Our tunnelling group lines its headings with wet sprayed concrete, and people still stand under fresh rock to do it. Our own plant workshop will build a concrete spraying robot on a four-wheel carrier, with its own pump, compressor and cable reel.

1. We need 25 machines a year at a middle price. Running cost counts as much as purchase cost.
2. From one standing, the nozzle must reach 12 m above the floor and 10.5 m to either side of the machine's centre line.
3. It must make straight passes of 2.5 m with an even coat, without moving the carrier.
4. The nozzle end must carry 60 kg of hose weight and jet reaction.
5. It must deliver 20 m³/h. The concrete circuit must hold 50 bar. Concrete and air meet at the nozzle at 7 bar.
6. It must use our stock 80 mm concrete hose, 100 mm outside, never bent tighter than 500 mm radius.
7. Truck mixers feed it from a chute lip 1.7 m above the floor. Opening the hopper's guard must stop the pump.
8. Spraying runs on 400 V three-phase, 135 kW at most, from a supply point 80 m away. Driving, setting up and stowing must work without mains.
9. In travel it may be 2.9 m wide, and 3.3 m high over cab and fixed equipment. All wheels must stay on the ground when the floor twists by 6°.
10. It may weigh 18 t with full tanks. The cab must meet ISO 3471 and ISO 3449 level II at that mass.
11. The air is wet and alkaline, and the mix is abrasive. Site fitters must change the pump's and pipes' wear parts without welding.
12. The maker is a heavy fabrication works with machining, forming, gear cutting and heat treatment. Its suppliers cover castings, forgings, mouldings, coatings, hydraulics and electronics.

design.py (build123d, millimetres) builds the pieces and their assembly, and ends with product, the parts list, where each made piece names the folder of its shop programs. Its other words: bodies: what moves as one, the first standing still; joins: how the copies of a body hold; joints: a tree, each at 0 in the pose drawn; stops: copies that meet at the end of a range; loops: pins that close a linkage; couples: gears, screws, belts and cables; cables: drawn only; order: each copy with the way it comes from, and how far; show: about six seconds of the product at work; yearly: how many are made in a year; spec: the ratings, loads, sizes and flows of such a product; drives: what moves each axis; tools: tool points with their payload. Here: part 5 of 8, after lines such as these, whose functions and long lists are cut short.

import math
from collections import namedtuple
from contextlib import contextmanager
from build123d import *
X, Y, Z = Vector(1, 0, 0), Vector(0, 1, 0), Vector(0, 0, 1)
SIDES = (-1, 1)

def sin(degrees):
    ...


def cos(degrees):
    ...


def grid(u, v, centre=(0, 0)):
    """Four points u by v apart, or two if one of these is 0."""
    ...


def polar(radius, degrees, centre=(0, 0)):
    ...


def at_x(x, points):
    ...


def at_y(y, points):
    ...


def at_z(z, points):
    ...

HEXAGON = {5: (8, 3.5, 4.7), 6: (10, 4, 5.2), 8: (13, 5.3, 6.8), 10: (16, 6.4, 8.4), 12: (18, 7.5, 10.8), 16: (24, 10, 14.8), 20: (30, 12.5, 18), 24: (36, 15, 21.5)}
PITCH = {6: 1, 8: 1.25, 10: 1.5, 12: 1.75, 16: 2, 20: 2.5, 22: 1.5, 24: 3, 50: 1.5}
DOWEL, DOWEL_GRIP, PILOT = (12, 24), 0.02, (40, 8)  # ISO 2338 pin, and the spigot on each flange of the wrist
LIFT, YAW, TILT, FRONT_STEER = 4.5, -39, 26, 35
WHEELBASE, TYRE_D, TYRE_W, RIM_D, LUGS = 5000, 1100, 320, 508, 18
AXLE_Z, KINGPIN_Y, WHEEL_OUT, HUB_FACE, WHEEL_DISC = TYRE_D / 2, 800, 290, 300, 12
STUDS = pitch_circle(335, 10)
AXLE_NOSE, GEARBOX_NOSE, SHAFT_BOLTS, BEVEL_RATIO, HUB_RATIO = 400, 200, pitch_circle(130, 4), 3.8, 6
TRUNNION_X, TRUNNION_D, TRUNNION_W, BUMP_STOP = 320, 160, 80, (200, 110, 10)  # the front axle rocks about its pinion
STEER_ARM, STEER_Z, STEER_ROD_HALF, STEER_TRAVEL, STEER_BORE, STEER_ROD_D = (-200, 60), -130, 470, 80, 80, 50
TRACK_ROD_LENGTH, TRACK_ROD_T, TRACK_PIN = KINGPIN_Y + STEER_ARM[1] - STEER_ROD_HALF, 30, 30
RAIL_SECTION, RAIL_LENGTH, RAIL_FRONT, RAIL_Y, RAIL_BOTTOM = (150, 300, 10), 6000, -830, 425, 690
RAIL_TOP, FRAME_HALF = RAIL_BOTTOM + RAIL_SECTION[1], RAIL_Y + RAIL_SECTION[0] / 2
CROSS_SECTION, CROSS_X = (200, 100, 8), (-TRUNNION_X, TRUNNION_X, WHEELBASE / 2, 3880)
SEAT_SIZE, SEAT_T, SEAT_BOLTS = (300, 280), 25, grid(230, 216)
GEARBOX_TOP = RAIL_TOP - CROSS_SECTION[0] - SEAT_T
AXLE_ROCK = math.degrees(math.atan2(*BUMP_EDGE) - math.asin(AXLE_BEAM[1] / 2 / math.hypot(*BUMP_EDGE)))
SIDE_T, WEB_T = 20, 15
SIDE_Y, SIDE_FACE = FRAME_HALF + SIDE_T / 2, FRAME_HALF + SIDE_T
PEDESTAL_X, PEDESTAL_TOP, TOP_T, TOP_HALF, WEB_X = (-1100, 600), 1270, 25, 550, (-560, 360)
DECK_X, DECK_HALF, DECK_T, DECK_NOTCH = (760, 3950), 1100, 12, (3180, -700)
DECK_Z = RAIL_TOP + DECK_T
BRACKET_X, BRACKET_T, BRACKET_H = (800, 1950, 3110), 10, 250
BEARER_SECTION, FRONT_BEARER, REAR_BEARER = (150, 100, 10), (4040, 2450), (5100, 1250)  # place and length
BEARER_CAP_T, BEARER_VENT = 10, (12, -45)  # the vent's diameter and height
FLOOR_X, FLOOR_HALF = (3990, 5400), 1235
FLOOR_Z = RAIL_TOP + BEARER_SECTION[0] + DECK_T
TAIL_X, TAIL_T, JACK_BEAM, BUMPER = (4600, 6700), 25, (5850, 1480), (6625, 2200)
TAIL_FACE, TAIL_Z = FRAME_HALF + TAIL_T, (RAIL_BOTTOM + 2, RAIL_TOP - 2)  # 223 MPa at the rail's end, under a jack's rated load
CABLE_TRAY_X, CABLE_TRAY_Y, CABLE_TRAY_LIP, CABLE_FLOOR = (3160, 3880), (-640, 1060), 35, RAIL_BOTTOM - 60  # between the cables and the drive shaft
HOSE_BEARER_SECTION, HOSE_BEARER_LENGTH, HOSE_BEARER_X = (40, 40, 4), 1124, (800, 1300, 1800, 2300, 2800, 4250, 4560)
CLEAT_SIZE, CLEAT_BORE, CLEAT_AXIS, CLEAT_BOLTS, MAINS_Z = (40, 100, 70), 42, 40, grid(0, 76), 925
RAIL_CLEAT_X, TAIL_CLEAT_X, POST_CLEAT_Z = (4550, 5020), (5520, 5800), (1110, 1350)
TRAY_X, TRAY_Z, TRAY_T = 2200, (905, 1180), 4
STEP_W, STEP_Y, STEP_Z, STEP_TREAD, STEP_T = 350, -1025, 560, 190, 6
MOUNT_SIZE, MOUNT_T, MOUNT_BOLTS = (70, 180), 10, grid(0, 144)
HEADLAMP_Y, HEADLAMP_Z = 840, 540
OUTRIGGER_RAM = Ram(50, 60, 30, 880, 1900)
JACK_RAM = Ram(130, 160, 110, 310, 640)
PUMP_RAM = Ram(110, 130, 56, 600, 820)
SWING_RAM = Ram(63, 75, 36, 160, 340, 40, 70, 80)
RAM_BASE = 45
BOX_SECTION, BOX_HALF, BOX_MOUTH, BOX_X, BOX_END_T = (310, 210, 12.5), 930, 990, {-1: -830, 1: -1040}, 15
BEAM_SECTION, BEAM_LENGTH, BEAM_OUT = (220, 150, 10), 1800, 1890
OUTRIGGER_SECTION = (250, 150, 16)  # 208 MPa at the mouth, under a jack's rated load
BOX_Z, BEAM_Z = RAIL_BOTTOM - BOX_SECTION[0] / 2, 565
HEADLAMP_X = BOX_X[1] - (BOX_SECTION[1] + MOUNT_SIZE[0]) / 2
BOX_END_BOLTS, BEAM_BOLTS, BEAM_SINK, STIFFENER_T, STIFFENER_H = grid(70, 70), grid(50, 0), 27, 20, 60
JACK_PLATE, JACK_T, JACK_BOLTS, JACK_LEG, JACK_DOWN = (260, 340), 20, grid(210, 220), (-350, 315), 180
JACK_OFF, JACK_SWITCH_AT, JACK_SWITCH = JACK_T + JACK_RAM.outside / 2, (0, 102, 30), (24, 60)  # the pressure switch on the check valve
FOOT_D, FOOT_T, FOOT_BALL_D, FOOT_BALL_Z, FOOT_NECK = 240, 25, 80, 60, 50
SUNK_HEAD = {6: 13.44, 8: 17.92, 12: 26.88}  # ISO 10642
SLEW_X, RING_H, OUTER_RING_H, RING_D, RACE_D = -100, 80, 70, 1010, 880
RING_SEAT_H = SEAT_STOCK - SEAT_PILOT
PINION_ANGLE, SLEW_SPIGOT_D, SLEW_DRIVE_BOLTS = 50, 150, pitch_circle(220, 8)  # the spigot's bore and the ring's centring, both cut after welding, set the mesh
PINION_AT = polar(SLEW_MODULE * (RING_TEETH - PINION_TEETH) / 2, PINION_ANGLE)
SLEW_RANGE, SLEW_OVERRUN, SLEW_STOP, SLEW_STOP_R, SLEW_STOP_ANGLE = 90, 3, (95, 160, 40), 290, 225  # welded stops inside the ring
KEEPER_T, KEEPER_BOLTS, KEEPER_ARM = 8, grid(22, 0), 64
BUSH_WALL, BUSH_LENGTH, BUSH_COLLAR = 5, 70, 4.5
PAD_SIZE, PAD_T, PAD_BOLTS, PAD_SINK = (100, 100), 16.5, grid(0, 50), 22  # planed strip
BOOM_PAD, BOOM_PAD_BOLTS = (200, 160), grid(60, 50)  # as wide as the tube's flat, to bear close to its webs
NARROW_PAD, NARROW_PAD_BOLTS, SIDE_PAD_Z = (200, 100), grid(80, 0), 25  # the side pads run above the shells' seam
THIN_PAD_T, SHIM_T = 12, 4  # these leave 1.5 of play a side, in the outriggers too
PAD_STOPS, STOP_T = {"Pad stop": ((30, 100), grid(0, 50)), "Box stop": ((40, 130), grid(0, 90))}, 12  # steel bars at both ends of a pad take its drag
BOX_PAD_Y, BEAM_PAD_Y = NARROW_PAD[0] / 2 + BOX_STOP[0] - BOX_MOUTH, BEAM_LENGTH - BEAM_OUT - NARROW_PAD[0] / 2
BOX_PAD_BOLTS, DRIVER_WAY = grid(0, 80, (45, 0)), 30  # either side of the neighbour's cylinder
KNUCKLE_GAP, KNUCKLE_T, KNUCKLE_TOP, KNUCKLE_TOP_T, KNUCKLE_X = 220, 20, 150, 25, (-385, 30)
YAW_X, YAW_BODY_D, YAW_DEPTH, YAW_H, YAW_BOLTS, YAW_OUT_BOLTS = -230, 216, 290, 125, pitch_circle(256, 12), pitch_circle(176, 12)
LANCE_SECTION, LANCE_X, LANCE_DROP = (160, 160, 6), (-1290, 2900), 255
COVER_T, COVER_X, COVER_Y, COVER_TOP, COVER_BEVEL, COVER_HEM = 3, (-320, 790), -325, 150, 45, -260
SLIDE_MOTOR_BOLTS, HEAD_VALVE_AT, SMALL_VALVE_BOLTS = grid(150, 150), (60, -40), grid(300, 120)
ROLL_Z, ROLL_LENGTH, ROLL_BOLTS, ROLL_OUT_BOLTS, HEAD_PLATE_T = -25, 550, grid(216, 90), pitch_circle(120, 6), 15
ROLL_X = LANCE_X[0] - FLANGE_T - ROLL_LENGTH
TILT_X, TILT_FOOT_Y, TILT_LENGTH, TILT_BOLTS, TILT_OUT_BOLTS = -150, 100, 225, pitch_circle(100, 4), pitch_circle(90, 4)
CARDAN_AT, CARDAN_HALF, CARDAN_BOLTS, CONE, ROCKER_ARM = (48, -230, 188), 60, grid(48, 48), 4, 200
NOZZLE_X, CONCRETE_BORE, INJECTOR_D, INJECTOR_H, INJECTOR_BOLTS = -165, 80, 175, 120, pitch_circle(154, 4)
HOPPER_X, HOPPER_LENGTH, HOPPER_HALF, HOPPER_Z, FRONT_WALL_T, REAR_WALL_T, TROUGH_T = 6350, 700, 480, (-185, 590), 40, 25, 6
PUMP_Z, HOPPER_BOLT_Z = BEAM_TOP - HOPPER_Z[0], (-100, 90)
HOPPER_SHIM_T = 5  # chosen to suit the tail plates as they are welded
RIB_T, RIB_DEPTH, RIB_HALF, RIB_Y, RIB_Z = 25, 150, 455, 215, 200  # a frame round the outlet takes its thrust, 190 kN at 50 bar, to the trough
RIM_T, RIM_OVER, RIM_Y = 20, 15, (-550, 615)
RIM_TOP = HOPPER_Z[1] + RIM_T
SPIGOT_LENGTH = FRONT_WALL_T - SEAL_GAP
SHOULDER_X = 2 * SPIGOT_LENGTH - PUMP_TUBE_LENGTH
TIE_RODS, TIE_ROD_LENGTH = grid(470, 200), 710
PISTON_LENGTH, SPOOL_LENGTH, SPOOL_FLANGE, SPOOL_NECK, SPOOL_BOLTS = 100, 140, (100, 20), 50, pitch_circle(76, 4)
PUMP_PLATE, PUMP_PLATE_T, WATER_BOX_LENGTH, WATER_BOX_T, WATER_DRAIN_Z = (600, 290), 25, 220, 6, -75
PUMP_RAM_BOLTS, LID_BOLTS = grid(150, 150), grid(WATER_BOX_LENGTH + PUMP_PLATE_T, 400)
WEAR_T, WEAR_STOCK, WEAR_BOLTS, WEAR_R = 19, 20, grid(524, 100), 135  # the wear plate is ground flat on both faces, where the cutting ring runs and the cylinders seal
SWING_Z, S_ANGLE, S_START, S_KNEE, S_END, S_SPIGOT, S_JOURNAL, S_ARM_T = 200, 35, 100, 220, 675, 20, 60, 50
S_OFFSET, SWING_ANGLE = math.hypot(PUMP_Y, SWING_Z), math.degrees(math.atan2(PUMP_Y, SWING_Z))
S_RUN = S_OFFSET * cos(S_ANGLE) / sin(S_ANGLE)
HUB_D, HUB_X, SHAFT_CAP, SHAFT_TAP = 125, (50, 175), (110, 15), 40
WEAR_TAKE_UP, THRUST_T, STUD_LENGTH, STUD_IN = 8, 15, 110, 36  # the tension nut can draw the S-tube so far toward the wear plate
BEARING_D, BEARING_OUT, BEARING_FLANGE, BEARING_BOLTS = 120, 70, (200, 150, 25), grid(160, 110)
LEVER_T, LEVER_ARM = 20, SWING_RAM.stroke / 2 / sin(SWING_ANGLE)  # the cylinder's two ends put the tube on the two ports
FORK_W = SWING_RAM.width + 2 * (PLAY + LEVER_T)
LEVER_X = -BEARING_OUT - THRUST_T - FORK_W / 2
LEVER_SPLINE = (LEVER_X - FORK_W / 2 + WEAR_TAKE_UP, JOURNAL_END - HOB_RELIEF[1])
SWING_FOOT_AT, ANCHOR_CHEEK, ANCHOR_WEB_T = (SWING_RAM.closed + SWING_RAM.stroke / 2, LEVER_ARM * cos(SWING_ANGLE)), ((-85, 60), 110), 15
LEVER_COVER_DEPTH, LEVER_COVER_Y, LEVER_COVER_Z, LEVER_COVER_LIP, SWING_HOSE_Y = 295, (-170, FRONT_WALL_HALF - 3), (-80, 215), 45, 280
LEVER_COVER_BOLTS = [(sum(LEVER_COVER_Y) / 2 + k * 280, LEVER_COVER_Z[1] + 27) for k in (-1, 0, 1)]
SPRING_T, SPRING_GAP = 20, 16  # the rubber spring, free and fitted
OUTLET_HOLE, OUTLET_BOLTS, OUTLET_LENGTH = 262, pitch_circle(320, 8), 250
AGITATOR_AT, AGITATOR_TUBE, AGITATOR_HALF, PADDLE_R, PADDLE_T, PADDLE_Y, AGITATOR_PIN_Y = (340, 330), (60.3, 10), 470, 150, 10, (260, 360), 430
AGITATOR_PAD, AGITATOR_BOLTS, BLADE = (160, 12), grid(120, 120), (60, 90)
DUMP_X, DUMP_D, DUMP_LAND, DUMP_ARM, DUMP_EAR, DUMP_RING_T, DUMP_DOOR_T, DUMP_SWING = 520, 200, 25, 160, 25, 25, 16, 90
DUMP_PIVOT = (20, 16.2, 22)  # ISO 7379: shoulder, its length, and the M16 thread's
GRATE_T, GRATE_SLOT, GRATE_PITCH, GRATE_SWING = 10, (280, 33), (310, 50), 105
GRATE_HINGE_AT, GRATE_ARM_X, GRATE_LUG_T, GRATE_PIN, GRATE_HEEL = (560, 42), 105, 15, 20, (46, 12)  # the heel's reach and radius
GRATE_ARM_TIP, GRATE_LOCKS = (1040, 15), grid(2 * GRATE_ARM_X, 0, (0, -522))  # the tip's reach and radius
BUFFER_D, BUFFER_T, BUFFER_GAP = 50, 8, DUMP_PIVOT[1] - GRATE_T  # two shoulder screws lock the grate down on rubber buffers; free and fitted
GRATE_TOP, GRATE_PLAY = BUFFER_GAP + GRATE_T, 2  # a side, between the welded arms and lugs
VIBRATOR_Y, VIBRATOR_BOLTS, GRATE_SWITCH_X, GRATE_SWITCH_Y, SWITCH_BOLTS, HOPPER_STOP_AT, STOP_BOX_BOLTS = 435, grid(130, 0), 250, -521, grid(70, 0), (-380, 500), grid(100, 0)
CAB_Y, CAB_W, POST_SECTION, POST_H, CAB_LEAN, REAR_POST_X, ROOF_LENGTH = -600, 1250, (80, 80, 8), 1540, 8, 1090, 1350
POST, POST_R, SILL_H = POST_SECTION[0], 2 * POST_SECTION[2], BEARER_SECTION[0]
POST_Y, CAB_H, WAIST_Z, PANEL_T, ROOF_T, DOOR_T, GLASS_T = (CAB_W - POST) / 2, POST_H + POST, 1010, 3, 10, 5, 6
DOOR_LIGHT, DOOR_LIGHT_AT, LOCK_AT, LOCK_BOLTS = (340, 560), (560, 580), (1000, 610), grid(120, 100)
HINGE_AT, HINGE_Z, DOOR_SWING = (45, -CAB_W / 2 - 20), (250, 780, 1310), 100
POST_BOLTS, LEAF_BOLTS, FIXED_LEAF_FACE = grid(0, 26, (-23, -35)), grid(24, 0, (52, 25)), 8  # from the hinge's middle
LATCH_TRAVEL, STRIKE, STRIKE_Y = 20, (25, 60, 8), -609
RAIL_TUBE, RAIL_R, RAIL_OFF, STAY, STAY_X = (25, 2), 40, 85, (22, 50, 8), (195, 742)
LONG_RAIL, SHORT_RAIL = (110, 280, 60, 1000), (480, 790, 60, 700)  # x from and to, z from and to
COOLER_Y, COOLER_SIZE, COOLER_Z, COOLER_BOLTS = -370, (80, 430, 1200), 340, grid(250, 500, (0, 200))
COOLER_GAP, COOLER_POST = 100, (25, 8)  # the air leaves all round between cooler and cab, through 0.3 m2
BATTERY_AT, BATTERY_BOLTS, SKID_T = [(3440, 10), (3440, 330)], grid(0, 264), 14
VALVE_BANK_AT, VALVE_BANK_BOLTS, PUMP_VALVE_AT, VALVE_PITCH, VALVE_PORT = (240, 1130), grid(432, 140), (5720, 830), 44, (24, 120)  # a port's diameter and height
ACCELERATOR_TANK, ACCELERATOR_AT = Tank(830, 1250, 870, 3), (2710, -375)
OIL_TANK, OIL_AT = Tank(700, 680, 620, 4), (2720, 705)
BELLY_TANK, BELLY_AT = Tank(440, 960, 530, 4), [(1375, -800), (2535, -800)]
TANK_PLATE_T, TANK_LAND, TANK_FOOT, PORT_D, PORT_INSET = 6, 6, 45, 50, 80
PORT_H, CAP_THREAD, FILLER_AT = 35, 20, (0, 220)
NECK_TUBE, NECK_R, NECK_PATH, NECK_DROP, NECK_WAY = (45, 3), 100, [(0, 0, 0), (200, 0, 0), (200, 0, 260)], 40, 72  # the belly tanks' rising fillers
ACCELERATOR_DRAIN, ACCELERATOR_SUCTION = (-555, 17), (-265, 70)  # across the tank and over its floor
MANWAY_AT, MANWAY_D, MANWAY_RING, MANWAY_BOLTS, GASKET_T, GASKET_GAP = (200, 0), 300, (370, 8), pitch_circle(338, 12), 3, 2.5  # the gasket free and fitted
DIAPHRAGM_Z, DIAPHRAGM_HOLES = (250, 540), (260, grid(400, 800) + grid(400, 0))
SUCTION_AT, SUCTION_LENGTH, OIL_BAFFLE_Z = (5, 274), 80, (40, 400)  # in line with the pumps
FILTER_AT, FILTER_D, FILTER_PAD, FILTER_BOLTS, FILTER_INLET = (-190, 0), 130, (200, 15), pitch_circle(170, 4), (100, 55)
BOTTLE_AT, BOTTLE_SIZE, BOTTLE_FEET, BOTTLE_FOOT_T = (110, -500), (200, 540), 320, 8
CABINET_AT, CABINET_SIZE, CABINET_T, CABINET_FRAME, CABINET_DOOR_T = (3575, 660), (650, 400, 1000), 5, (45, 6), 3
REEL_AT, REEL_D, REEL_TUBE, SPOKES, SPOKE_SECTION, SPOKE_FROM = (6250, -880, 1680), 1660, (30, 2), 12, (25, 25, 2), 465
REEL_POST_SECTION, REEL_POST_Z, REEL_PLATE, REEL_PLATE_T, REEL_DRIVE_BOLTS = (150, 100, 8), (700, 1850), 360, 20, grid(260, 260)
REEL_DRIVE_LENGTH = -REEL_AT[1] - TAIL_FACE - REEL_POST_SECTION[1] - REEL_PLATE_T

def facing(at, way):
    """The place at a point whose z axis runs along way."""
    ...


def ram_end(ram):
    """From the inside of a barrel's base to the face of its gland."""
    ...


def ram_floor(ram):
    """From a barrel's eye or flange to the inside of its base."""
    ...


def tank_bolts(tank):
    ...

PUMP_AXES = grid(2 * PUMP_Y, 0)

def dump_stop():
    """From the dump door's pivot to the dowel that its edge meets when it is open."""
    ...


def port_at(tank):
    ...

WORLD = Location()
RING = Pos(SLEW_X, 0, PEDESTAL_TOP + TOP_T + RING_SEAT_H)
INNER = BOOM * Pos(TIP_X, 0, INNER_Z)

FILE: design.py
KNUCKLE = INNER * Rot(0, -LIFT, 0)
YAW_FOOT = KNUCKLE * Pos(YAW_X, 0, KNUCKLE_TOP + KNUCKLE_TOP_T)
LANCE = YAW_FOOT * Rot(0, 0, YAW) * Pos(0, 0, YAW_H + LANCE_DROP)
ROLL = LANCE * Pos(ROLL_X, 0, ROLL_Z)
HEAD = ROLL * Pos(TILT_X, 0, 0) * Rot(0, TILT, 0)
ROCKER = HEAD * Pos(CARDAN_AT) * Rot(0, CONE, 0)
NOZZLE = ROCKER * Pos(NOZZLE_X, 0, -CARDAN_HALF)
PUMP = Pos(HOPPER_X, 0, PUMP_Z)
CAB = Pos(FLOOR_X[0], CAB_Y, FLOOR_Z)
CABINET = Pos(*CABINET_AT, DECK_Z + TANK_PLATE_T)
OIL = Pos(*OIL_AT, DECK_Z) * Rot(0, 0, 180)
COOLER = CAB * Pos(-PANEL_T - COOLER_GAP, COOLER_Y, COOLER_Z)
REEL = facing(REEL_AT, -Y)
BATTERY_PLUS = (BATTERY_AT[0][0] + 210, BATTERY_AT[0][1] - 70, DECK_Z + 215)
SIDE = {-1: "left", 1: "right"}
O = (0, 0, 0)

# ---------------------------------------------------------------- the copies, in the order in which they go in

PLACES, BODIES, JOINS, STEPS = {}, {"carrier": []}, [], [[]]
JOINTS, LOOPS, COUPLES, STOPS, DRIVES, WHEEL_ENDS, JACK_SWITCHES = [], [], [], [], [], {}, {}


def point(frame, at=O):
    return [round(c, 3) for c in (frame * Pos(at)).position]


def towards(frame, way):
    return [round(c, 6) for c in (frame * Pos(way)).position - frame.position]


def half_turn(side):
    """Turns what is drawn for the left side round to the right."""
    return Rot(0, 0, 180 * (side > 0))


def put(name, body, frame, *spots):
    """Copies of a piece on a body; a spot is a point or a place in the frame."""
    known = PLACES.setdefault(name, [])
    names = [f"{name}-{len(known) + k + 1}" for k in range(len(spots))]
    known.extend(frame * (spot if isinstance(spot, Location) else Pos(spot)) for spot in spots)
    BODIES.setdefault(body, []).extend(names)
    return names


def step(names, frame, way, travel, then=()):
    """then: further moves on the way out, from where the first one ends."""
    moves = {"path": [towards(frame, move) for move in (way * travel, *then)]} if then else {"from": towards(frame, way), "travel": travel}
    STEPS[-1].append({"put": list(names), **moves})
    return names


def join(kind, these, those):
    JOINS.extend([a, b, kind] for a in these for b in those)


def fit(name, body, frame, spots, way=Z, travel=100, then=(), **joins):
    """Puts the copies in from that way, and joins each to the copies listed under weld, press, glue and so on."""
    names = step(put(name, body, frame, *spots), frame, way, travel, then)
    for kind, others in joins.items():
        join(kind, names, others)
    return names


def pair(name, body, frame, spot, travel=100, **joins):
    """A left and a right copy, each from its own side; spot gives the place for a side."""
    return [fit(name, body, frame, [spot(s)], Y * s, travel, **joins)[0] for s in SIDES]

def bolts(d, length, body, frame, points, way, name="Bolt", then=()):
    """Screws with their heads at the points and their shanks along way."""
    return fit(f"{name} M{d}x{length}", body, frame, [facing(p, -way) for p in points], -way, length + 2, then)


def cross_bolt(d, length, body, frame, middles, way, across, then=()):
    """Bolts and nuts through a hub that is so much across."""
    bolts(d, length, body, frame, [Vector(p) - way * (across / 2) for p in middles], way)
    fit(f"Nut M{d}", body, frame, [facing(Vector(p) + way * (across / 2), way) for p in middles], way, length - across + 2, then)


def bolted(name, body, place, d, length, foot, pattern, travel=60):
    """A piece that stands on the place, with screws through its foot, which is so thick."""
    copy = fit(name, body, place, [O], Z, travel)
    bolts(d, length, body, place, at_z(foot, pattern), -Z)
    return copy


def dowel(body, place, way, holder):
    """A dowel that is pressed half into the holder's face, over an anvil."""
    return fit("Dowel", body, place, [facing(way * (-DOWEL[1] / 2), way)], way, DOWEL[1], press=holder)


@contextmanager
def built_aside(name, frame, way, travel, then=()):
    STEPS.append([])
    yield
    steps = STEPS.pop()
    STEPS[-1].append({"group": name, "steps": steps})
    step([f"@{name}"], frame, way, travel, then)


def joint(name, kind, on, moves, frame, at, axis, limits=None, **words):
    JOINTS.append({"name": name, "type": kind, "on": on, "moves": moves, "at": point(frame, at), "axis": towards(frame, axis), **words})
    if limits:
        JOINTS[-1]["range"] = [round(v, 2) for v in limits]


def drive(name, parts, rated, peak, speed, brake=True):
    DRIVES.append({"joint": name, "by": parts, "rated": rated, "peak": peak, "speed": speed, "brake": brake})


def cylinder(name, ram, bodies, place, out):
    """Barrel and rod of a cylinder whose piston stands so far out."""
    return put(f"{name} barrel", bodies[0], place, O) + put(f"{name} rod", bodies[1], place, (0, 0, ram_floor(ram) + out))


def pinned_cylinder(name, label, ram, ends, foot, tip, across):
    """A cylinder between two pins: a hinge at its foot, a slide, and the pin that closes the loop."""
    foot, tip, bodies = Vector(foot), Vector(tip), (f"{label} barrel", f"{label} rod")
    place, out = Location(Plane(foot, x_dir=across, z_dir=tip - foot)), (tip - foot).length - ram.closed
    joint(bodies[0], "hinge", ends[0], bodies[0], place, O, X)
    joint(bodies[1], "slide", *bodies, place, O, Z, (-out, ram.stroke - out))
    LOOPS.append({"between": [bodies[1], ends[1]], "at": point(WORLD, tip), "axis": towards(place, X)})
    return cylinder(name, ram, bodies, place, out)


def lamp(body, place, length=16):
    case, lens = step(put("Lamp", body, place, O) + put("Lamp lens", body, place, O), place, Z, 20)
    join("glue", [lens], [case])
    bolts(8, length, body, place, at_z(6, MOUNT_BOLTS), -Z)


def kept(pin, body, frame, at, half, angle):
    """A pin from the left, and the keeper that is screwed to it and to the cheek."""
    face = frame * facing((at[0], -half, at[1]), -Y) * Rot(0, 0, angle)
    fit(pin, body, face, [O], Z, 2 * half + 30)
    fit("Keeper", body, face, [O], Z, 20)
    bolts(8, 20, body, face, at_z(KEEPER_T, KEEPER_BOLTS + [(KEEPER_ARM, 0)]), -Z)


def bushes(name, body, frame, boss_copy, size, out):
    pair(name, body, frame, lambda s: facing((0, s * size[2] / 2, 0), Y * s), BUSH_LENGTH + 5, press=boss_copy)
    fit("Grease nipple", body, frame, [facing(out * (size[0] / 2), out)], out, 12)


def jack(label, body, face):
    """A jack on the plate whose outer face looks to -y of that frame."""
    leg, rod, foot, ball = face * facing((0, -JACK_OFF, JACK_LEG[1]), -Z), f"{label} jack", f"{label} foot", JACK_RAM.closed + JACK_DOWN
    parts = put("Jack leg", body, leg, O) + put("Jack rod", rod, leg, (0, 0, RAM_BASE + JACK_DOWN))
    step(parts + put("Jack foot", foot, leg, facing((0, 0, ball + FOOT_BALL_Z), -Z)), face, -Y, 50)
    bolts(16, 40, body, face, at_y(-JACK_T, JACK_BOLTS), Y)
    JACK_SWITCHES[label] = leg * facing(JACK_SWITCH_AT, -Z)
    fit("Jack switch", body, JACK_SWITCHES[label], [O], Z, 20)
    joint(rod, "slide", body, rod, leg, O, Z, (-JACK_DOWN, JACK_RAM.stroke - JACK_DOWN))
    joint(foot, "ball", rod, foot, leg, (0, 0, ball), Z, slack=True)
    drive(rod, parts, 120000, 230000, 40)


def port(place, wall, closure):
    fit("Tank port", "carrier", place, [O], Z, 30, weld=wall)
    fit(closure, "carrier", place, [(0, 0, PORT_H - CAP_THREAD)], Z, CAP_THREAD + 5)


def cleat(body, place):
    bolted("Cable cleat", body, place, 8, 80, CLEAT_SIZE[2], CLEAT_BOLTS)


def tank(name, size, frame, path, ends, filler=False, fittings=lambda frame, shell, walls: None):
    """A welded tank, closed last by its base and bolted to the deck. path: its way out. ends: for each its piece, the turn that brings its port to its corner, and what is screwed on there."""
    inside, walls = frame * Pos(0, 0, TANK_PLATE_T), []
    with built_aside(f"{name.lower()} {len(PLACES.get(f'{name} base', [])) + 1}", frame, path[0].normalized(), path[0].length, path[1:]):
        shell = fit(f"{name} shell", "carrier", inside, [O])
        for s, (piece, turn, closure) in zip(SIDES, ends):
            end = inside * Pos(s * (size.length + size.wall) / 2, 0, (size.height + TANK_LAND) / 2)
            walls += fit(f"{name} {piece}", "carrier", end, [turn], X * s, 30, weld=shell)
            if closure:
                port(end * facing(Vector(point(turn, (0, *port_at(size)))) + X * (s * size.wall / 2), X * s), walls[-1:], closure)
        if filler:
            port(inside * Pos(*FILLER_AT, size.height), shell, "Filler cap")
        fittings(inside, shell, walls)
        fit(f"{name} base", "carrier", frame, [O], -Z, weld=shell + walls)
    bolts(10, 16, "carrier", frame, at_z(TANK_PLATE_T, tank_bolts(size)), -Z)


def oil_tank_fittings(frame, shell, walls):
    c, top = "carrier", frame * Pos(*FILTER_AT, OIL_TANK.height)
    fit("Oil baffle", c, frame, [O], -Z, OIL_BAFFLE_Z[1] + 10, weld=shell)
    fit("Suction stub", c, frame, [(OIL_TANK.length / 2 - 10, *SUCTION_AT)], X, 30, weld=walls[1:])
    fit("Filter pad", c, top, [O], weld=shell)
    bolted("Return filter", c, top * Pos(0, 0, FILTER_PAD[1]), 10, 25, 12, FILTER_BOLTS, 520)


BOTTLE_PADS = at_z(ACCELERATOR_TANK.height, grid(BOTTLE_FEET, 0, BOTTLE_AT))
TANK_NIPPLES = [facing(at, X) for at in at_x(ACCELERATOR_TANK.length / 2 + ACCELERATOR_TANK.wall, (ACCELERATOR_DRAIN, ACCELERATOR_SUCTION))]


def accelerator_tank_fittings(frame, shell, walls):
    for z in DIAPHRAGM_Z[::-1]:
        fit("Tank diaphragm", "carrier", frame, [(0, 0, z)], -Z, z + 10, weld=shell + walls)
    fit("Mounting pad", "carrier", frame, BOTTLE_PADS, weld=shell)
    fit("Manway ring", "carrier", frame, [(*MANWAY_AT, ACCELERATOR_TANK.height)], weld=shell)
    fit("Tank nipple", "carrier", frame, TANK_NIPPLES, X, 30, weld=walls[1:])


def belly_tank_fittings(frame, shell, walls):
    fit("Tank port", "carrier", frame, [facing((0, BELLY_TANK.width / 2, NECK_DROP), Y)], Y, 60, weld=shell)
    port(frame * Pos(0, 0, BELLY_TANK.height), shell, "Drain cap")


def bearer_caps(bearer, place, length):
    pair("Bearer cap", "carrier", place, lambda s: (0, s * (length - BEARER_CAP_T) / 2, 0), 30, weld=bearer)


def lay_frame():
    """The welded frame, MAG."""
    c, rail_z = "carrier", RAIL_TOP - RAIL_SECTION[1] / 2
    rails = fit("Frame rail", c, WORLD, [(RAIL_FRONT, s * RAIL_Y, rail_z) for s in SIDES])
    cross = fit("Cross member", c, WORLD, [(x, 0, RAIL_TOP - CROSS_SECTION[0] / 2) for x in CROSS_X], Z, 220, weld=rails)
    for x, member in zip(CROSS_X[:3], cross):
        fit("Axle seat", c, WORLD, [(x, 0, GEARBOX_TOP)], -Z, 120, weld=[member])
    fit("Cable tray", c, WORLD, [(0, sum(CABLE_TRAY_Y) / 2, 0)], -Z, weld=rails)
    fit("Hose bearer", c, WORLD, [(x, 0, RAIL_BOTTOM - HOSE_BEARER_SECTION[0] / 2) for x in HOSE_BEARER_X], -Z, weld=rails)
    sides, tails = [], []
    for s, rail in zip(SIDES, rails):
        tails += fit("Tail plate", c, WORLD, [(0, s * (FRAME_HALF + TAIL_T / 2), 0)], Y * s, weld=[rail])
        fit("Axle seat", c, WORLD, [(WHEELBASE, s * RAIL_Y, RAIL_BOTTOM - SEAT_T)], -Z, weld=[rail])
        fit("Bump stop", c, WORLD, [(0, s * RAIL_Y, RAIL_BOTTOM)], -Z, weld=[rail])
        sides += fit(f"{SIDE[s].capitalize()} pedestal side", c, WORLD, [(0, s * SIDE_Y, 0)], Y * s, weld=[rail])
    for s in SIDES:
        place, reach = Pos(BOX_X[s], 0, BOX_Z) * half_turn(s), (NARROW_PAD[0] - STIFFENER_T) / 2
        box = fit("Outrigger box", c, place, [O], -Z, 50, weld=sides)
        fit("Box end", c, place, [(0, BOX_HALF + BOX_END_T / 2, 0)], Y, 30, weld=box)
        fit("Box stiffener", c, place, [(0, BOX_PAD_Y + k * reach, 0) for k in (-1, 0, 1)], weld=box)
        fit("Box stiffener", c, place * Rot(0, 180, 0), [(0, BEAM_PAD_Y + k * reach / 2, 0) for k in SIDES], weld=box)
    fit("Mounting pad", c, WORLD, [(HEADLAMP_X, s * HEADLAMP_Y, HEADLAMP_Z) for s in SIDES], -X, weld=box)
    webs = fit("Pedestal web", c, WORLD, [(x, 0, (RAIL_TOP + PEDESTAL_TOP) / 2) for x in WEB_X], Z, 300, weld=sides + rails)
    webs += fit("Pedestal front", c, WORLD, [(PEDESTAL_X[0] + WEB_T / 2, 0, 0)], -X, weld=sides)
    top = fit("Pedestal top", c, WORLD, [(SLEW_X, 0, PEDESTAL_TOP)], weld=sides + webs)
    fit("Ring seat", c, RING, [(0, 0, -RING_SEAT_H)], weld=top)
    fit("Slew stop", c, RING, [Rot(0, 0, SLEW_STOP_ANGLE + s * (SLEW_RANGE + SLEW_OVERRUN)) * Pos(SLEW_STOP_R, s * SLEW_STOP[1], SLEW_STOP[2] / 2 - RING_SEAT_H) for s in SIDES], weld=top)
    jack_beam = fit("Jack beam", c, WORLD, [(JACK_BEAM[0], 0, BEAM_Z)], -Z, weld=tails)
    pair("Jack plate", c, WORLD, lambda s: (JACK_BEAM[0], s * (JACK_BEAM[1] + JACK_T) / 2, BEAM_Z), weld=jack_beam)
    bumper = fit("Bumper", c, WORLD, [(BUMPER[0], 0, BEAM_Z)], -Z, weld=tails)
    pair("Bumper cap", c, WORLD, lambda s: (BUMPER[0], s * (BUMPER[1] + STEP_T) / 2, BEAM_Z), weld=bumper)
    post = fit("Reel post", c, WORLD, [(REEL_AT[0], -TAIL_FACE - REEL_POST_SECTION[1] / 2, REEL_POST_Z[0])], -Y, weld=tails[:1])
    fit("Reel plate", c, WORLD, [(REEL_AT[0], REEL_AT[1] + REEL_DRIVE_LENGTH + REEL_PLATE_T / 2, REEL_AT[2])], -Y, weld=post)
    brackets = [name for s, rail in zip(SIDES, rails)
                for name in fit("Deck bracket", c, WORLD, [Pos(x, s * FRAME_HALF, RAIL_TOP) * half_turn(-s) for x in BRACKET_X], Y * s, weld=[rail])]
    deck = fit("Deck", c, WORLD, [(0, 0, RAIL_TOP)], weld=rails + brackets)
    fit("Tray wall", c, WORLD, [(DECK_NOTCH[0], -DECK_HALF, TRAY_Z[0])], -Y, 400, weld=deck)
    bearers = [fit(name, c, WORLD, [(x, 0, RAIL_TOP + BEARER_SECTION[0] / 2)], weld=rails)[0] for name, (x, _) in (("Front bearer", FRONT_BEARER), ("Rear bearer", REAR_BEARER))]
    fit("Step", c, WORLD, [(FRONT_BEARER[0] + BEARER_SECTION[1] / 2, STEP_Y, STEP_Z)], X, weld=bearers[:1])
    bearer_caps(bearers[:1], PLACES["Front bearer"][0], FRONT_BEARER[1])
    lay_cab_shell(fit("Floor", c, WORLD, [(FLOOR_X[0], 0, FLOOR_Z - DECK_T)], weld=bearers))


CAB_REAR = CAB * Pos(REAR_POST_X, 0, 0) * Rot(0, CAB_LEAN, 0)
CAB_LAMP = CAB * Pos(-MOUNT_SIZE[0] / 2, POST_Y, CAB_H - 50)


def lay_cab_shell(floor):
    """The tyre leaves no room under the floor, so the rear posts stand on a second rear bearer, laid over the first as a sill. All is welded."""
    c, top, sill_place = "carrier", POST_H + POST / 2, Pos(REAR_BEARER[0], CAB_Y, FLOOR_Z + SILL_H / 2)
    sill = fit("Rear bearer", c, sill_place, [O], weld=floor)
    bearer_caps(sill, sill_place, REAR_BEARER[1])
    front = fit("Front post", c, CAB, [(POST / 2, s * POST_Y, 0) for s in SIDES], weld=floor)
    rear = fit("Rear post", c, CAB_REAR, [(0, s * POST_Y, 0) for s in SIDES], weld=sill)
    waist = [fit("Cross rail", c, frame, [(x, 0, WAIST_Z)], X * s, weld=posts) for frame, x, s, posts in ((CAB, POST / 2, -1, front), (CAB_REAR, 0, 1, rear))]
    rails = [fit("Roof rail", c, CAB, [(0, s * POST_Y, top)], weld=[a, b])[0] for s, a, b in zip(SIDES, front, rear)]
    header = fit("Cross rail", c, CAB, [(POST / 2, 0, top)], weld=rails)
    corner = POST_R + (POST / 2 - POST_R) * (sin(CAB_LEAN) + cos(CAB_LEAN))
    rear_header = fit("Cross rail", c, CAB_REAR, [(0, 0, (CAB_H - corner) / cos(CAB_LEAN))], weld=rails)
    fit("Front panel", c, CAB, [(-PANEL_T / 2, 0, 0)], -X, 30, weld=front + waist[0])
    fit("Rear panel", c, CAB_REAR, [((POST + PANEL_T) / 2, 0, 0)], Vector(cos(CAB_LEAN), 0, sin(CAB_LEAN)), 30, weld=rear + waist[1])
    fit("Cab wall", c, CAB, [(0, (CAB_W + PANEL_T) / 2, 0)], Y, 30, weld=[front[1], rear[1], rails[1]])
    fit("Roof", c, CAB, [(0, 0, CAB_H)], weld=rails + header + rear_header)
    fit("Mounting pad", c, CAB_LAMP, [O], -X, weld=header)
    fit("Strike", c, CAB_REAR, [(-POST / 2, STRIKE_Y, (LOCK_AT[1] - POST / 2 * sin(CAB_LEAN)) / cos(CAB_LEAN))], -X, 30, weld=rear[:1])


def lay_door():
    d, inner = "door", -CAB_W / 2 - 1
    with built_aside(d, CAB, -X, LATCH_TRAVEL, [-Y * 100]):
        door = fit("Door", d, CAB, [(0, inner - DOOR_T / 2, 0)])
        for name, (x, _, z, top), stay_x in zip(("Long handrail", "Short handrail"), (LONG_RAIL, SHORT_RAIL), STAY_X):
            stay = fit("Rail stay", d, CAB, [(stay_x, inner - DOOR_T, top)], -Y, weld=door)
            fit(name, d, CAB, [(x, inner - DOOR_T, z)], -Y, weld=door + stay)
        fit("Door lock", d, CAB, [(LOCK_AT[0], inner - DOOR_T, LOCK_AT[1])], -Y)
        lock = CAB * Pos(LOCK_AT[0], inner, LOCK_AT[1])
        latch = step(put("Latch case", d, lock, O) + put("Latch bolt", "latch", lock, O), lock, Y, 50)
        bolts(6, 20, d, lock, at_y(4, LOCK_BOLTS), -Y)
        fit("Door pane", d, CAB, [(DOOR_LIGHT_AT[0], inner + GLASS_T / 2, DOOR_LIGHT_AT[1])], Y, glue=door)
        fit("Side pane", d, CAB, [(0, inner + GLASS_T / 2, 0)], Y, glue=door)
        for z in HINGE_Z:
            fixed, moving = put("Fixed leaf", "carrier", CAB, (*HINGE_AT, z)), put("Door leaf", d, CAB, (*HINGE_AT, z))
            step(fixed + moving, CAB, -Y, 50)
            bolts(5, 20, d, CAB * Pos(*HINGE_AT, z), at_y(0, LEAF_BOLTS), Y)
    for z in HINGE_Z:
        bolts(5, 20, "carrier", CAB * Pos(*HINGE_AT, z), at_y(FIXED_LEAF_FACE, POST_BOLTS), Y)
    joint("door", "hinge", "carrier", d, CAB, (*HINGE_AT, HINGE_Z[0]), -Z, (0, DOOR_SWING), holds_by=fixed + moving, after={"latch": LATCH_TRAVEL})
    joint("latch", "slide", d, "latch", lock, O, -X, (0, LATCH_TRAVEL), holds_by=latch)  # by the spring inside the lock
    STOPS.extend({"joint": "latch", "at": at, "between": latch} for at in (0, LATCH_TRAVEL))
    STOPS.extend({"joint": "door", "at": at, "between": fixed + moving} for at in (0, DOOR_SWING))


def steering(side, shift):
    """The angles of an axle's knuckle and track rod on that side, with the steering rod so far from the middle."""
    arm, end = Vector(STEER_ARM[0], side * STEER_ARM[1]), Vector(STEER_ARM[0], shift + side * (STEER_ROD_HALF - KINGPIN_Y))
    heading = lambda v: math.degrees(math.atan2(v.Y, v.X)) % 360
    opening = math.degrees(math.acos((arm.length ** 2 + end.length ** 2 - TRACK_ROD_LENGTH ** 2) / (2 * arm.length * end.length)))
    pin = Vector(polar(arm.length, heading(end) - side * opening))
    return heading(pin) - heading(arm), heading(pin - end)


def lay_axle(end, axle, name, body, shift):
    """Gives the places of its two wheel ends."""
    rod, shaft_body, s = f"{end} steering", f"{end} axle shaft", round(towards(axle, Y)[1])
    housing, pinion, crown = put(name, body, axle, O), put("Axle flange", "drive shafts", axle, O), put("Axle shaft", shaft_body, axle, O)
    ram = housing + put("Steering rod", rod, axle, (0, shift, 0))
    joint(rod, "slide", body, rod, axle, (STEER_ARM[0], 0, STEER_Z), Y, (-STEER_TRAVEL - shift, STEER_TRAVEL - shift))
    drive(rod, ram, 49000, 64000, 40)  # at 160 and 210 bar; 25 degrees at the inner wheel
    joint(shaft_body, "hinge", body, shaft_body, axle, O, Y * s)
    COUPLES.append({"follows": shaft_body, "drive": "drive shafts", "ratio": round(1 / BEVEL_RATIO, 4), "between": crown + pinion, "unit": True})
    parts, corners = ram + pinion + crown, {}
    for side, knuckle in zip(SIDES, ("Steering knuckle", "Mirrored knuckle")):
        label, (angle, heading) = f"{end} {SIDE[side * s]}", steering(side, shift)
        corner = corners[label] = axle * Pos(0, side * KINGPIN_Y, 0) * Rot(0, 0, angle) * half_turn(side)
        link = axle * Pos(STEER_ARM[0], shift + side * STEER_ROD_HALF, STEER_Z) * Rot(0, 0, heading)
        hub = put("Wheel hub", f"{label} wheel", corner, O)
        parts += hub + put(knuckle, f"{label} knuckle", corner, O) + put("Track rod", f"{label} track rod", link, O)
        joint(f"{label} steering", "hinge", body, f"{label} knuckle", corner, O, Z, sorted(steering(side, way * STEER_TRAVEL)[0] - angle for way in SIDES))
        joint(f"{label} track rod", "hinge", rod, f"{label} track rod", link, O, Z)
        joint(f"{label} wheel", "hinge", f"{label} knuckle", f"{label} wheel", corner, (0, -WHEEL_OUT, 0), Y * (-side * s))
        LOOPS.append({"between": [f"{label} track rod", f"{label} knuckle"], "at": point(link, (TRACK_ROD_LENGTH, 0, 0)), "axis": [0, 0, 1]})
        COUPLES.append({"follows": f"{label} wheel", "drive": shaft_body, "ratio": round(1 / HUB_RATIO, 4), "between": hub + crown, "unit": True})
    if body != "carrier":
        parts += put("Trunnion bracket", "carrier", axle, *at_z(0, grid(2 * TRUNNION_X, 0)))
        joint(body, "hinge", "carrier", body, axle, O, X, (-AXLE_ROCK, AXLE_ROCK), holds_by="load")
        STOPS.extend({"joint": body, "at": round(side * AXLE_ROCK, 2), "between": housing + [f"Bump stop-{k}"]} for k, side in enumerate(SIDES, 1))
    step(parts, WORLD, -Z, 100)
    return corners


def lay_running_gear():
    c, shafts, reach = "carrier", "drive shafts", WHEELBASE / 2 - GEARBOX_NOSE
    pinion = Pos(SLEW_X, 0, PEDESTAL_TOP) * Pos(*PINION_AT)
    step(put("Slew motor", c, pinion, O) + put("Slew pinion", "slew pinion", pinion, O), WORLD, -Z, 150, [-Vector(SLEW_X + PINION_AT[0], PINION_AT[1]), -Z * 600])
    bolts(16, 40, c, pinion, at_z(-20, SLEW_DRIVE_BOLTS), Z, then=[-Z * 600])
    gearbox = Pos(WHEELBASE / 2, 0, AXLE_Z)
    parts = step(put("Travel drive", c, gearbox, O) + put("Travel shaft", shafts, gearbox, O), gearbox, -Z, 100)
    joint(shafts, "hinge", c, shafts, gearbox, O, X)
    drive(shafts, parts, 1500, 1700, 12000)  # 110 cm3 at 400 and 450 bar, through 2.2:1
    bolts(20, 45, c, gearbox, at_z(GEARBOX_TOP - AXLE_Z - 25, SEAT_BOLTS), Z)
    for end, axle, name, body, shift, seats, z in (("front", Pos(0, 0, AXLE_Z), "Rocking axle housing", "front axle", FRONT_STEER, grid(2 * TRUNNION_X, 0), GEARBOX_TOP),
                                                   ("rear", Pos(WHEELBASE, 0, AXLE_Z) * half_turn(1), "Axle housing", c, 0, grid(0, 2 * RAIL_Y), RAIL_BOTTOM - SEAT_T)):
        WHEEL_ENDS[end] = lay_axle(end, axle, name, body, shift)
        for sx, sy in grid(2, 2):
            corner = [(x + u, y + v) for x, y in seats for u, v in SEAT_BOLTS if (x + u) * sx > 0 and (y + v) * sy > 0]
            bolts(20, 45, c, axle, at_z(z - 25 - AXLE_Z, corner), Z, then=[Y * sy * 60, X * sx * 250, -Z * 450] * (body != c))
        fit("Drive shaft", shafts, axle, [((AXLE_NOSE + reach) / 2, 0, 0)], -Z, 250)
        for x, way in ((AXLE_NOSE + 12, -X), (reach - 12, X)):
            for side in SIDES:
                bolts(10, 30, shafts, axle, at_x(x, [p for p in SHAFT_BOLTS if p[0] * side > 0]), way, then=[Y * side * 100, -Z * 450])
        for label, corner in WHEEL_ENDS[end].items():
            fit("Wheel", f"{label} wheel", corner, [(0, -WHEEL_OUT, 0)], -Y, 320)
            fit("Wheel nut", f"{label} wheel", corner, [facing(p, -Y) for p in at_y(-HUB_FACE - WHEEL_DISC, STUDS)], -Y, 40)


def tail_pad(body, seat, narrow=True):
    """A pad on its shim, which is chosen to suit the tubes as they come."""
    pad, shim, pattern = ("Narrow pad", "Narrow shim", NARROW_PAD_BOLTS) if narrow else ("Tail pad", "Tail shim", BOOM_PAD_BOLTS)
    fit(shim, body, seat, [O], Z, 30)
    fit(pad, body, seat, [(0, 0, SHIM_T)], Z, 30)
    bolts(8, 25, body, seat, at_z(SHIM_T + THIN_PAD_T - (PAD_SINK - SUNK_HEAD[8]) / 2, pattern), -Z, "Sunk screw")


def pad_stop(name, body, wall, x, length, travel, then=()):
    """A stop that is pushed in at the mouth, toward +x, to lie against the pad's end at x. wall: the place of its outer face, and its thickness."""
    (face, t), ((width, _), pattern) = wall, PAD_STOPS[name]
    place = face * Pos(x + math.copysign(width / 2, x), 0, 0)
    fit(name, body, place, [(0, 0, -t - STOP_T)], -X, travel)
    bolts(12, length, body, place, at_z(0, pattern), -Z, then=then)


def lay_cleats():
    c = "carrier"
    for y, xs in ((RAIL_SECTION[0] / 2 - RAIL_Y, RAIL_CLEAT_X), (-FRAME_HALF, TAIL_CLEAT_X)):
        for x in xs:
            cleat(c, facing((x, y, MAINS_Z), Y))
    for z in POST_CLEAT_Z:
        cleat(c, facing((REEL_AT[0], -TAIL_FACE, z), Y) * Rot(0, 0, 90))


def lay_outriggers():
    c, wall = "carrier", BOX_SECTION[2]
    for s in SIDES:
        body, box = f"{SIDE[s]} outrigger", Pos(BOX_X[s], 0, BOX_Z) * half_turn(s)
        ram, face = box * facing((0, BOX_HALF, 0), -Y), box * Pos(0, -BEAM_OUT - JACK_T, BEAM_Z - BOX_Z)
        walls = lambda y, section: [box * Pos(0, y, 0) * Rot(0, 90 * k, 90) * Pos(0, 0, section[k % 2] / 2) for k in range(4)]
        with built_aside(body, box, -Y, BOX_HALF + BOX_MOUTH + 20):
            beam = fit("Outrigger beam", body, box, [(0, -BEAM_OUT, 0)])
            fit("Jack plate", body, face, [(0, JACK_T / 2, 0)], -Y, weld=beam)
            parts = step(cylinder("Outrigger", OUTRIGGER_RAM, (c, body), ram, OUTRIGGER_RAM.stroke), box, Y, BEAM_LENGTH)
            rod_end, head = BOX_HALF - OUTRIGGER_RAM.closed - OUTRIGGER_RAM.stroke, (OUTRIGGER_SECTION[0] - BEAM_SINK + SUNK_HEAD[12]) / 2
            bolts(12, 35, body, box, [(u, rod_end, head) for u, _ in BEAM_BOLTS], -Z, "Sunk screw")
            for seat in walls(BEAM_PAD_Y, OUTRIGGER_SECTION):
                tail_pad(body, seat)
        bolts(10, 30, c, box, at_y(BOX_HALF + BOX_END_T, BOX_END_BOLTS), -Y)
        for seat in walls(BOX_PAD_Y, BOX_SECTION):
            pad_stop("Box stop", c, (seat, wall), NARROW_PAD[0] / 2, 25, 300, [Z * BOX_SECTION[1]])
            fit("Box pad", c, seat, [(0, 0, -wall - SHIM_T - THIN_PAD_T)], -X, 250)
            fit("Narrow shim", c, seat, [(0, 0, -wall - SHIM_T)], -X, 250)
            bolts(6, 25, c, seat, at_z(0, BOX_PAD_BOLTS), -Z, then=[Z * BOX_SECTION[1]])
            pad_stop("Box stop", c, (seat, wall), -NARROW_PAD[0] / 2, 25, 60, [Z * BOX_SECTION[1]])
        joint(body, "slide", c, body, box, O, -Y, (-OUTRIGGER_RAM.stroke, 0))
        drive(body, parts, 20000, 35000, 100)
        jack(f"front {SIDE[s]}", body, face)
        jack(f"rear {SIDE[s]}", c, Pos(JACK_BEAM[0], 0, BEAM_Z) * half_turn(s) * Pos(0, -JACK_BEAM[1] / 2 - JACK_T, 0))


def lay_pump_cylinders():
    c, half, flange = "carrier", PUMP_PLATE_T / 2, SPOOL_FLANGE[1]
    box_x = SHOULDER_X - PUMP_PLATE_T - WATER_BOX_LENGTH / 2
    gland = box_x - WATER_BOX_LENGTH / 2 - PUMP_PLATE_T
    rear = fit("Water box rear", c, PUMP, [(SHOULDER_X - half, 0, 0)])
    box = fit("Water box", c, PUMP, [(box_x, 0, 0)], -X, 30, weld=rear)
    web = fit("Water box web", c, PUMP, [(box_x, 0, 0)], -X, 30, weld=rear)
    fit("Water box front", c, PUMP, [(gland + half, 0, 0)], -X, 30, weld=box + web)
    port(PUMP * facing((box_x, PUMP_PLATE[0] / 2 - 12, WATER_DRAIN_Z), Y), box, "Drain cap")
    for s, (y, _) in zip(SIDES, PUMP_AXES):
        body, out = f"{SIDE[s]} piston", PUMP_RAM.stroke / 2
        ram = PUMP * facing((gland - RAM_BASE - ram_end(PUMP_RAM), y, 0), X)
        parts = step(cylinder("Pump", PUMP_RAM, (c, body), ram, out), PUMP, -X, 700)
        bolts(16, 45, c, PUMP, at_x(gland - 25, [(y + u, v) for u, v in PUMP_RAM_BOLTS]), X)
        cup = ram * Pos(0, 0, PUMP_RAM.closed + out + SPOOL_LENGTH)
        fit("Piston spool", body, cup, [O], Z, 30)
        fit("Piston cup", body, cup, [O], Z, 30)
        for z, way in ((flange - SPOOL_LENGTH, -Z), (-flange, Z)):
            for side in SIDES:
                bolts(12, 35, body, cup, at_z(z, [p for p in SPOOL_BOLTS if p[1] * side > 0]), way, then=[Y * side * 200])
        joint(body, "slide", c, body, ram, O, Z, (-out, out))
        drive(body, parts, 125000, 170000, 265, False)  # fed at the rod end: 30 m3/h at 40 bar; at the base: 22 m3/h at 54 bar


SWING = PUMP * Pos(0, 0, SWING_Z)
RIM = PUMP * Pos(HOPPER_LENGTH / 2, 0, RIM_TOP)

def lay_hopper():
    c, fork, (y, z) = "carrier", (FORK_W - LEVER_T) / 2, SWING_FOOT_AT
    front = fit("Hopper front", c, PUMP, [O])
    trough = fit("Hopper trough", c, PUMP, [O], X, weld=front)
    rear = fit("Hopper rear", c, PUMP, [(HOPPER_LENGTH - REAR_WALL_T, 0, 0)], X, weld=trough)
    ribs = fit("Long rib", c, SWING, at_x(HOPPER_LENGTH, grid(0, 2 * RIB_Z)), X, weld=rear)
    fit("Short rib", c, SWING, at_x(HOPPER_LENGTH, grid(2 * RIB_Y, 0)), X, RIB_DEPTH + 10, weld=rear + ribs)
    fit("Hopper rim", c, RIM, [(0, 0, -RIM_T)], weld=front + trough + rear)
    pair("Agitator pad", c, PUMP, lambda s: facing((AGITATOR_AT[0], s * HOPPER_HALF, AGITATOR_AT[1]), Y * s), weld=trough)
    webs = fit("Anchor web", c, SWING, at_x(0, grid(0, ANCHOR_CHEEK[1] + ANCHOR_WEB_T, (y, z))), -X, weld=front)
    fit("Anchor cheek", c, SWING, [(LEVER_X + s * fork, y, z) for s in SIDES], Y, 180, weld=webs)
    d, pivot = "dump door", PUMP * Pos(DUMP_X, -DUMP_ARM, HOPPER_Z[0] - DUMP_RING_T)
    ring = fit("Dump ring", c, pivot, [O], -Z, weld=trough)
    stop = dowel(c, pivot * Pos(*dump_stop()), -Z, ring)
    door = fit("Dump door", d, pivot, [(0, 0, -DUMP_DOOR_T)], -Z)
    fit("Shoulder screw", c, pivot, [facing(O, -Z)], -Z, 45)
    clamp = bolts(16, 40, c, pivot, [(0, 2 * DUMP_ARM, -DUMP_DOOR_T)], Z)
    joint(d, "hinge", c, d, pivot, O, -Z, (0, DUMP_SWING), holds_by=clamp + door)
    STOPS.extend({"joint": d, "at": at, "between": door + other} for at, other in ((0, clamp), (DUMP_SWING, stop)))


def lay_grate():
    c, g, rim = "carrier", "grate", ["Hopper rim-1"]
    hinge = RIM * Pos(0, *GRATE_HINGE_AT)
    lugs = fit("Grate lug", c, hinge, [(s * (GRATE_ARM_X + GRATE_LUG_T + GRATE_PLAY), 0, 0) for s in SIDES], weld=rim)
    buffers = fit("Grate buffer", c, RIM, at_z(0, GRATE_LOCKS), glue=rim)
    with built_aside(g, RIM, Z, 100):
        grate = fit("Grate", g, RIM, [(0, 0, BUFFER_GAP)])
        arms = fit("Grate arm", g, hinge, [(s * GRATE_ARM_X, 0, 0) for s in SIDES], weld=grate)
        bolted("Vibrator", g, RIM * Pos(0, VIBRATOR_Y, GRATE_TOP), 10, 25, 15, VIBRATOR_BOLTS)
    for s, eye in zip(SIDES, lugs):
        fit("Grate pin", c, hinge, [facing((s * (GRATE_ARM_X - GRATE_LUG_T / 2), 0, 0), X * s)], X * s, 50, weld=[eye])
    bolted("Grate switch", c, RIM * Pos(GRATE_SWITCH_X, GRATE_SWITCH_Y, 0), 6, 16, 6, SWITCH_BOLTS)
    bolted("Stop box", c, PUMP * facing((HOPPER_LENGTH, *HOPPER_STOP_AT), X), 6, 16, 6, STOP_BOX_BOLTS)
    locks, unscrewed = ("front grate lock", "rear grate lock"), 360 * DUMP_PIVOT[2] / PITCH[16]
    for lock, at in zip(locks, at_z(0, GRATE_LOCKS)):
        fit("Shoulder screw", lock, RIM, [at], Z, 45)
        joint(lock, "screw", c, lock, RIM, at, Z, (0, unscrewed), pitch=PITCH[16], comes_out=True)
    joint(g, "hinge", c, g, hinge, O, -X, (0, GRATE_SWING), holds_by="hand", after=dict.fromkeys(locks, unscrewed))
    STOPS.extend({"joint": g, "at": at, "between": copies} for at, copies in ((0, buffers[:1] + grate), (GRATE_SWING, rim + arms[:1])))


def lay_s_tube():
    c, s, inlet = "carrier", "s-tube", SWING * Pos(0, 0, -S_OFFSET)
    with built_aside("s-tube", PUMP, Z, 800):
        first = fit("S-tube inlet", s, inlet, [(S_START, 0, 0)])
        second = fit("S-tube middle", s, inlet, [Pos(S_KNEE, 0, 0) * Rot(0, -S_ANGLE, 0)], X, weld=first)
        fit("S-tube outlet", s, SWING, [(S_KNEE + S_RUN, 0, 0)], X, weld=second)
        arm = fit("S-tube arm", s, SWING, [(HUB_X[1] - S_ARM_T / 2, 0, 0)], -X, weld=first)
        fit("Swing hub", s, SWING, [facing((sum(HUB_X) / 2, 0, 0), X)], -X, weld=arm)
        fit("Rubber spring", s, inlet, [facing((S_START - SPRING_GAP, 0, 0), X)], -X, 20)
        fit("Cutting ring", s, inlet, [facing((FRONT_WALL_T + WEAR_T, 0, 0), X)], -X, 40)
    bolted("Outlet", c, SWING * facing((HOPPER_LENGTH, 0, 0), X), 16, 45, 20, OUTLET_BOLTS, 250)
    fit("Swing shaft", s, SWING, [facing(O, X)], -X, HUB_X[1] + 10)
    bolted("Swing bearing", c, SWING * facing(O, -X), 20, 60, BEARING_FLANGE[2], BEARING_BOLTS, 230)
    fit("Thrust washer", s, SWING, [facing((-BEARING_OUT - THRUST_T / 2, 0, 0), X)], -X, FORK_W + 20)
    with built_aside("swing lever", PUMP, -X, FORK_W + 10):
        hub = fit("Lever hub", s, SWING, [facing((LEVER_X, 0, 0), X)])
        for side in SIDES:
            fit("Swing lever", s, SWING, [(LEVER_X + side * (FORK_W - LEVER_T) / 2, 0, 0)], X * side, 30, weld=hub)
    for x, way in ((HUB_X[1], X), (LEVER_X - FORK_W / 2, -X)):
        fit("Shaft cap", s, SWING, [facing((x, 0, 0), way)], way, 10, [Z * 500])
    bolts(24, 50, s, SWING, [(HUB_X[1] + SHAFT_CAP[1], 0, 0)], -X, then=[Z * 500])
    fit("Tension stud", s, SWING, [facing((LEVER_SPLINE[0] + STUD_IN - STUD_LENGTH, 0, 0), -X)], -X, STUD_LENGTH)
    for k in range(2):  # the tension nut sets the rubber spring, and the second locks it
        fit("Nut M24", s, SWING, [facing((LEVER_X - FORK_W / 2 - SHAFT_CAP[1] - k * HEXAGON[24][2], 0, 0), -X)], -X, 60)
    parts = pinned_cylinder("Swing", "swing", SWING_RAM, (c, s), point(SWING, (LEVER_X, *SWING_FOOT_AT)), point(SWING, (LEVER_X, 0, LEVER_ARM)), X)
    step(parts, PUMP, -Y, 100, [Vector(0, -150, 10), Z * 300])
    fork = SWING * Pos(LEVER_X, 0, 0) * Rot(0, 0, -90)
    kept("Swing pin", c, fork, (-SWING_FOOT_AT[0], SWING_FOOT_AT[1]), FORK_W / 2, 0)
    kept("Swing pin", s, fork, (0, LEVER_ARM), FORK_W / 2, -90)
    joint(s, "hinge", c, s, SWING, O, X, (-SWING_ANGLE, SWING_ANGLE))
    drive(s, parts, 2500, 4500, 250, False)  # pull and push, from the accumulator, relieved at 100 bar


def lay_pump():
    c, a = "carrier", "agitator"
    axis, pad_face = PUMP * Pos(AGITATOR_AT[0], 0, AGITATOR_AT[1]), HOPPER_HALF + AGITATOR_PAD[1]
    with built_aside("concrete pump", PUMP, X, 2300):
        lay_hopper()
        fit("Wear plate", c, PUMP, [(FRONT_WALL_T, 0, 0)], X, 10, [Z * 800])
        bolts(12, 55, c, PUMP, at_x(0, WEAR_BOLTS), X)
        lay_s_tube()
        fit("Cylinder seal", c, PUMP, [facing(p, X) for p in at_x(SPIGOT_LENGTH, PUMP_AXES)], -X, 250)
        fit("Concrete cylinder", c, PUMP, [facing(p, X) for p in at_x(SHOULDER_X / 2, PUMP_AXES)], -X, 250)
        fit("Tie rod", c, PUMP, [facing(p, -X) for p in at_x(SPIGOT_LENGTH - TIE_ROD_LENGTH, TIE_RODS)], -X, TIE_ROD_LENGTH)
        with built_aside("pump cylinders", PUMP, -X, 450):
            lay_pump_cylinders()
        for side in SIDES:
            nuts = at_x(SHOULDER_X - PUMP_PLATE_T, [p for p in TIE_RODS if p[1] * side > 0])
            fit("Nut M24", c, PUMP, [facing(p, -X) for p in nuts], -X, 40, [Z * 300])  # tightened to 80 kN
        bolted("Water box lid", c, PUMP * Pos(SHOULDER_X - PUMP_PLATE_T - WATER_BOX_LENGTH / 2, 0, PUMP_PLATE[1] / 2), 8, 16, PANEL_T, LID_BOLTS)
        with built_aside("agitator", PUMP, Z, 450):
            tube = fit("Agitator tube", a, axis, [O])
            for s in SIDES:
                for k, y in enumerate(PADDLE_Y):
                    spot = axis * Pos(0, s * y, 0) * Rot(0, 180 * k + 90 * (s > 0), 0)
                    fit("Paddle blade", a, spot, [O], X, BLADE[0], weld=fit("Paddle", a, spot, [O], Y * s, AGITATOR_HALF + 20 - y, weld=tube))
        for s, pad, names in zip(SIDES, ("Agitator pad-1", "Agitator pad-2"), (("Agitator bearing", "Agitator stub"), ("Agitator motor", "Agitator shaft"))):
            fit("Agitator seal", c, axis, [facing((0, s * HOPPER_HALF, 0), Y * s)], Y * s, 30, press=[pad])
            unit = axis * facing((0, s * pad_face, 0), Y * -s)
            parts = step(put(names[0], c, unit, O) + put(names[1], a, unit, O), unit, -Z, 100)
            bolts(10, 25, c, unit, at_z(-15, AGITATOR_BOLTS), Z)
        cross_bolt(12, 80, a, axis, at_z(0, grid(0, 2 * AGITATOR_PIN_Y)), -Z, AGITATOR_TUBE[0], then=[X * 120, Z * 420])
        lay_grate()
        with built_aside("lever cover", SWING, -X, RIM_OVER + 5, [Z * 600]):
            cover = fit("Lever cover", c, SWING, [O])
            for s, y in zip(SIDES, LEVER_COVER_Y):
                fit("Lever cover end", c, SWING, [(0, y + s * COVER_T / 2, 0)], Y * s, weld=cover)
        bolts(8, 16, c, SWING, at_x(-COVER_T, LEVER_COVER_BOLTS), X)
    joint(a, "hinge", c, a, axis, O, Y)
    drive(a, parts, 600, 900, 180, False)
    for s in SIDES:
        fit("Hopper shim", c, PUMP, [(FRONT_WALL_T / 2, s * (FRAME_HALF - HOPPER_SHIM_T / 2), 0)], Z, 280, [X * 60, Y * s * 200])
        bolts(16, 50, c, PUMP, [(FRONT_WALL_T / 2, s * TAIL_FACE, z) for z in HOPPER_BOLT_Z], Y * -s)
    bolted("Rear valve bank", c, facing((PUMP_VALVE_AT[0], -TAIL_FACE, PUMP_VALVE_AT[1]), -Y), 10, 25, 10, SMALL_VALVE_BOLTS)
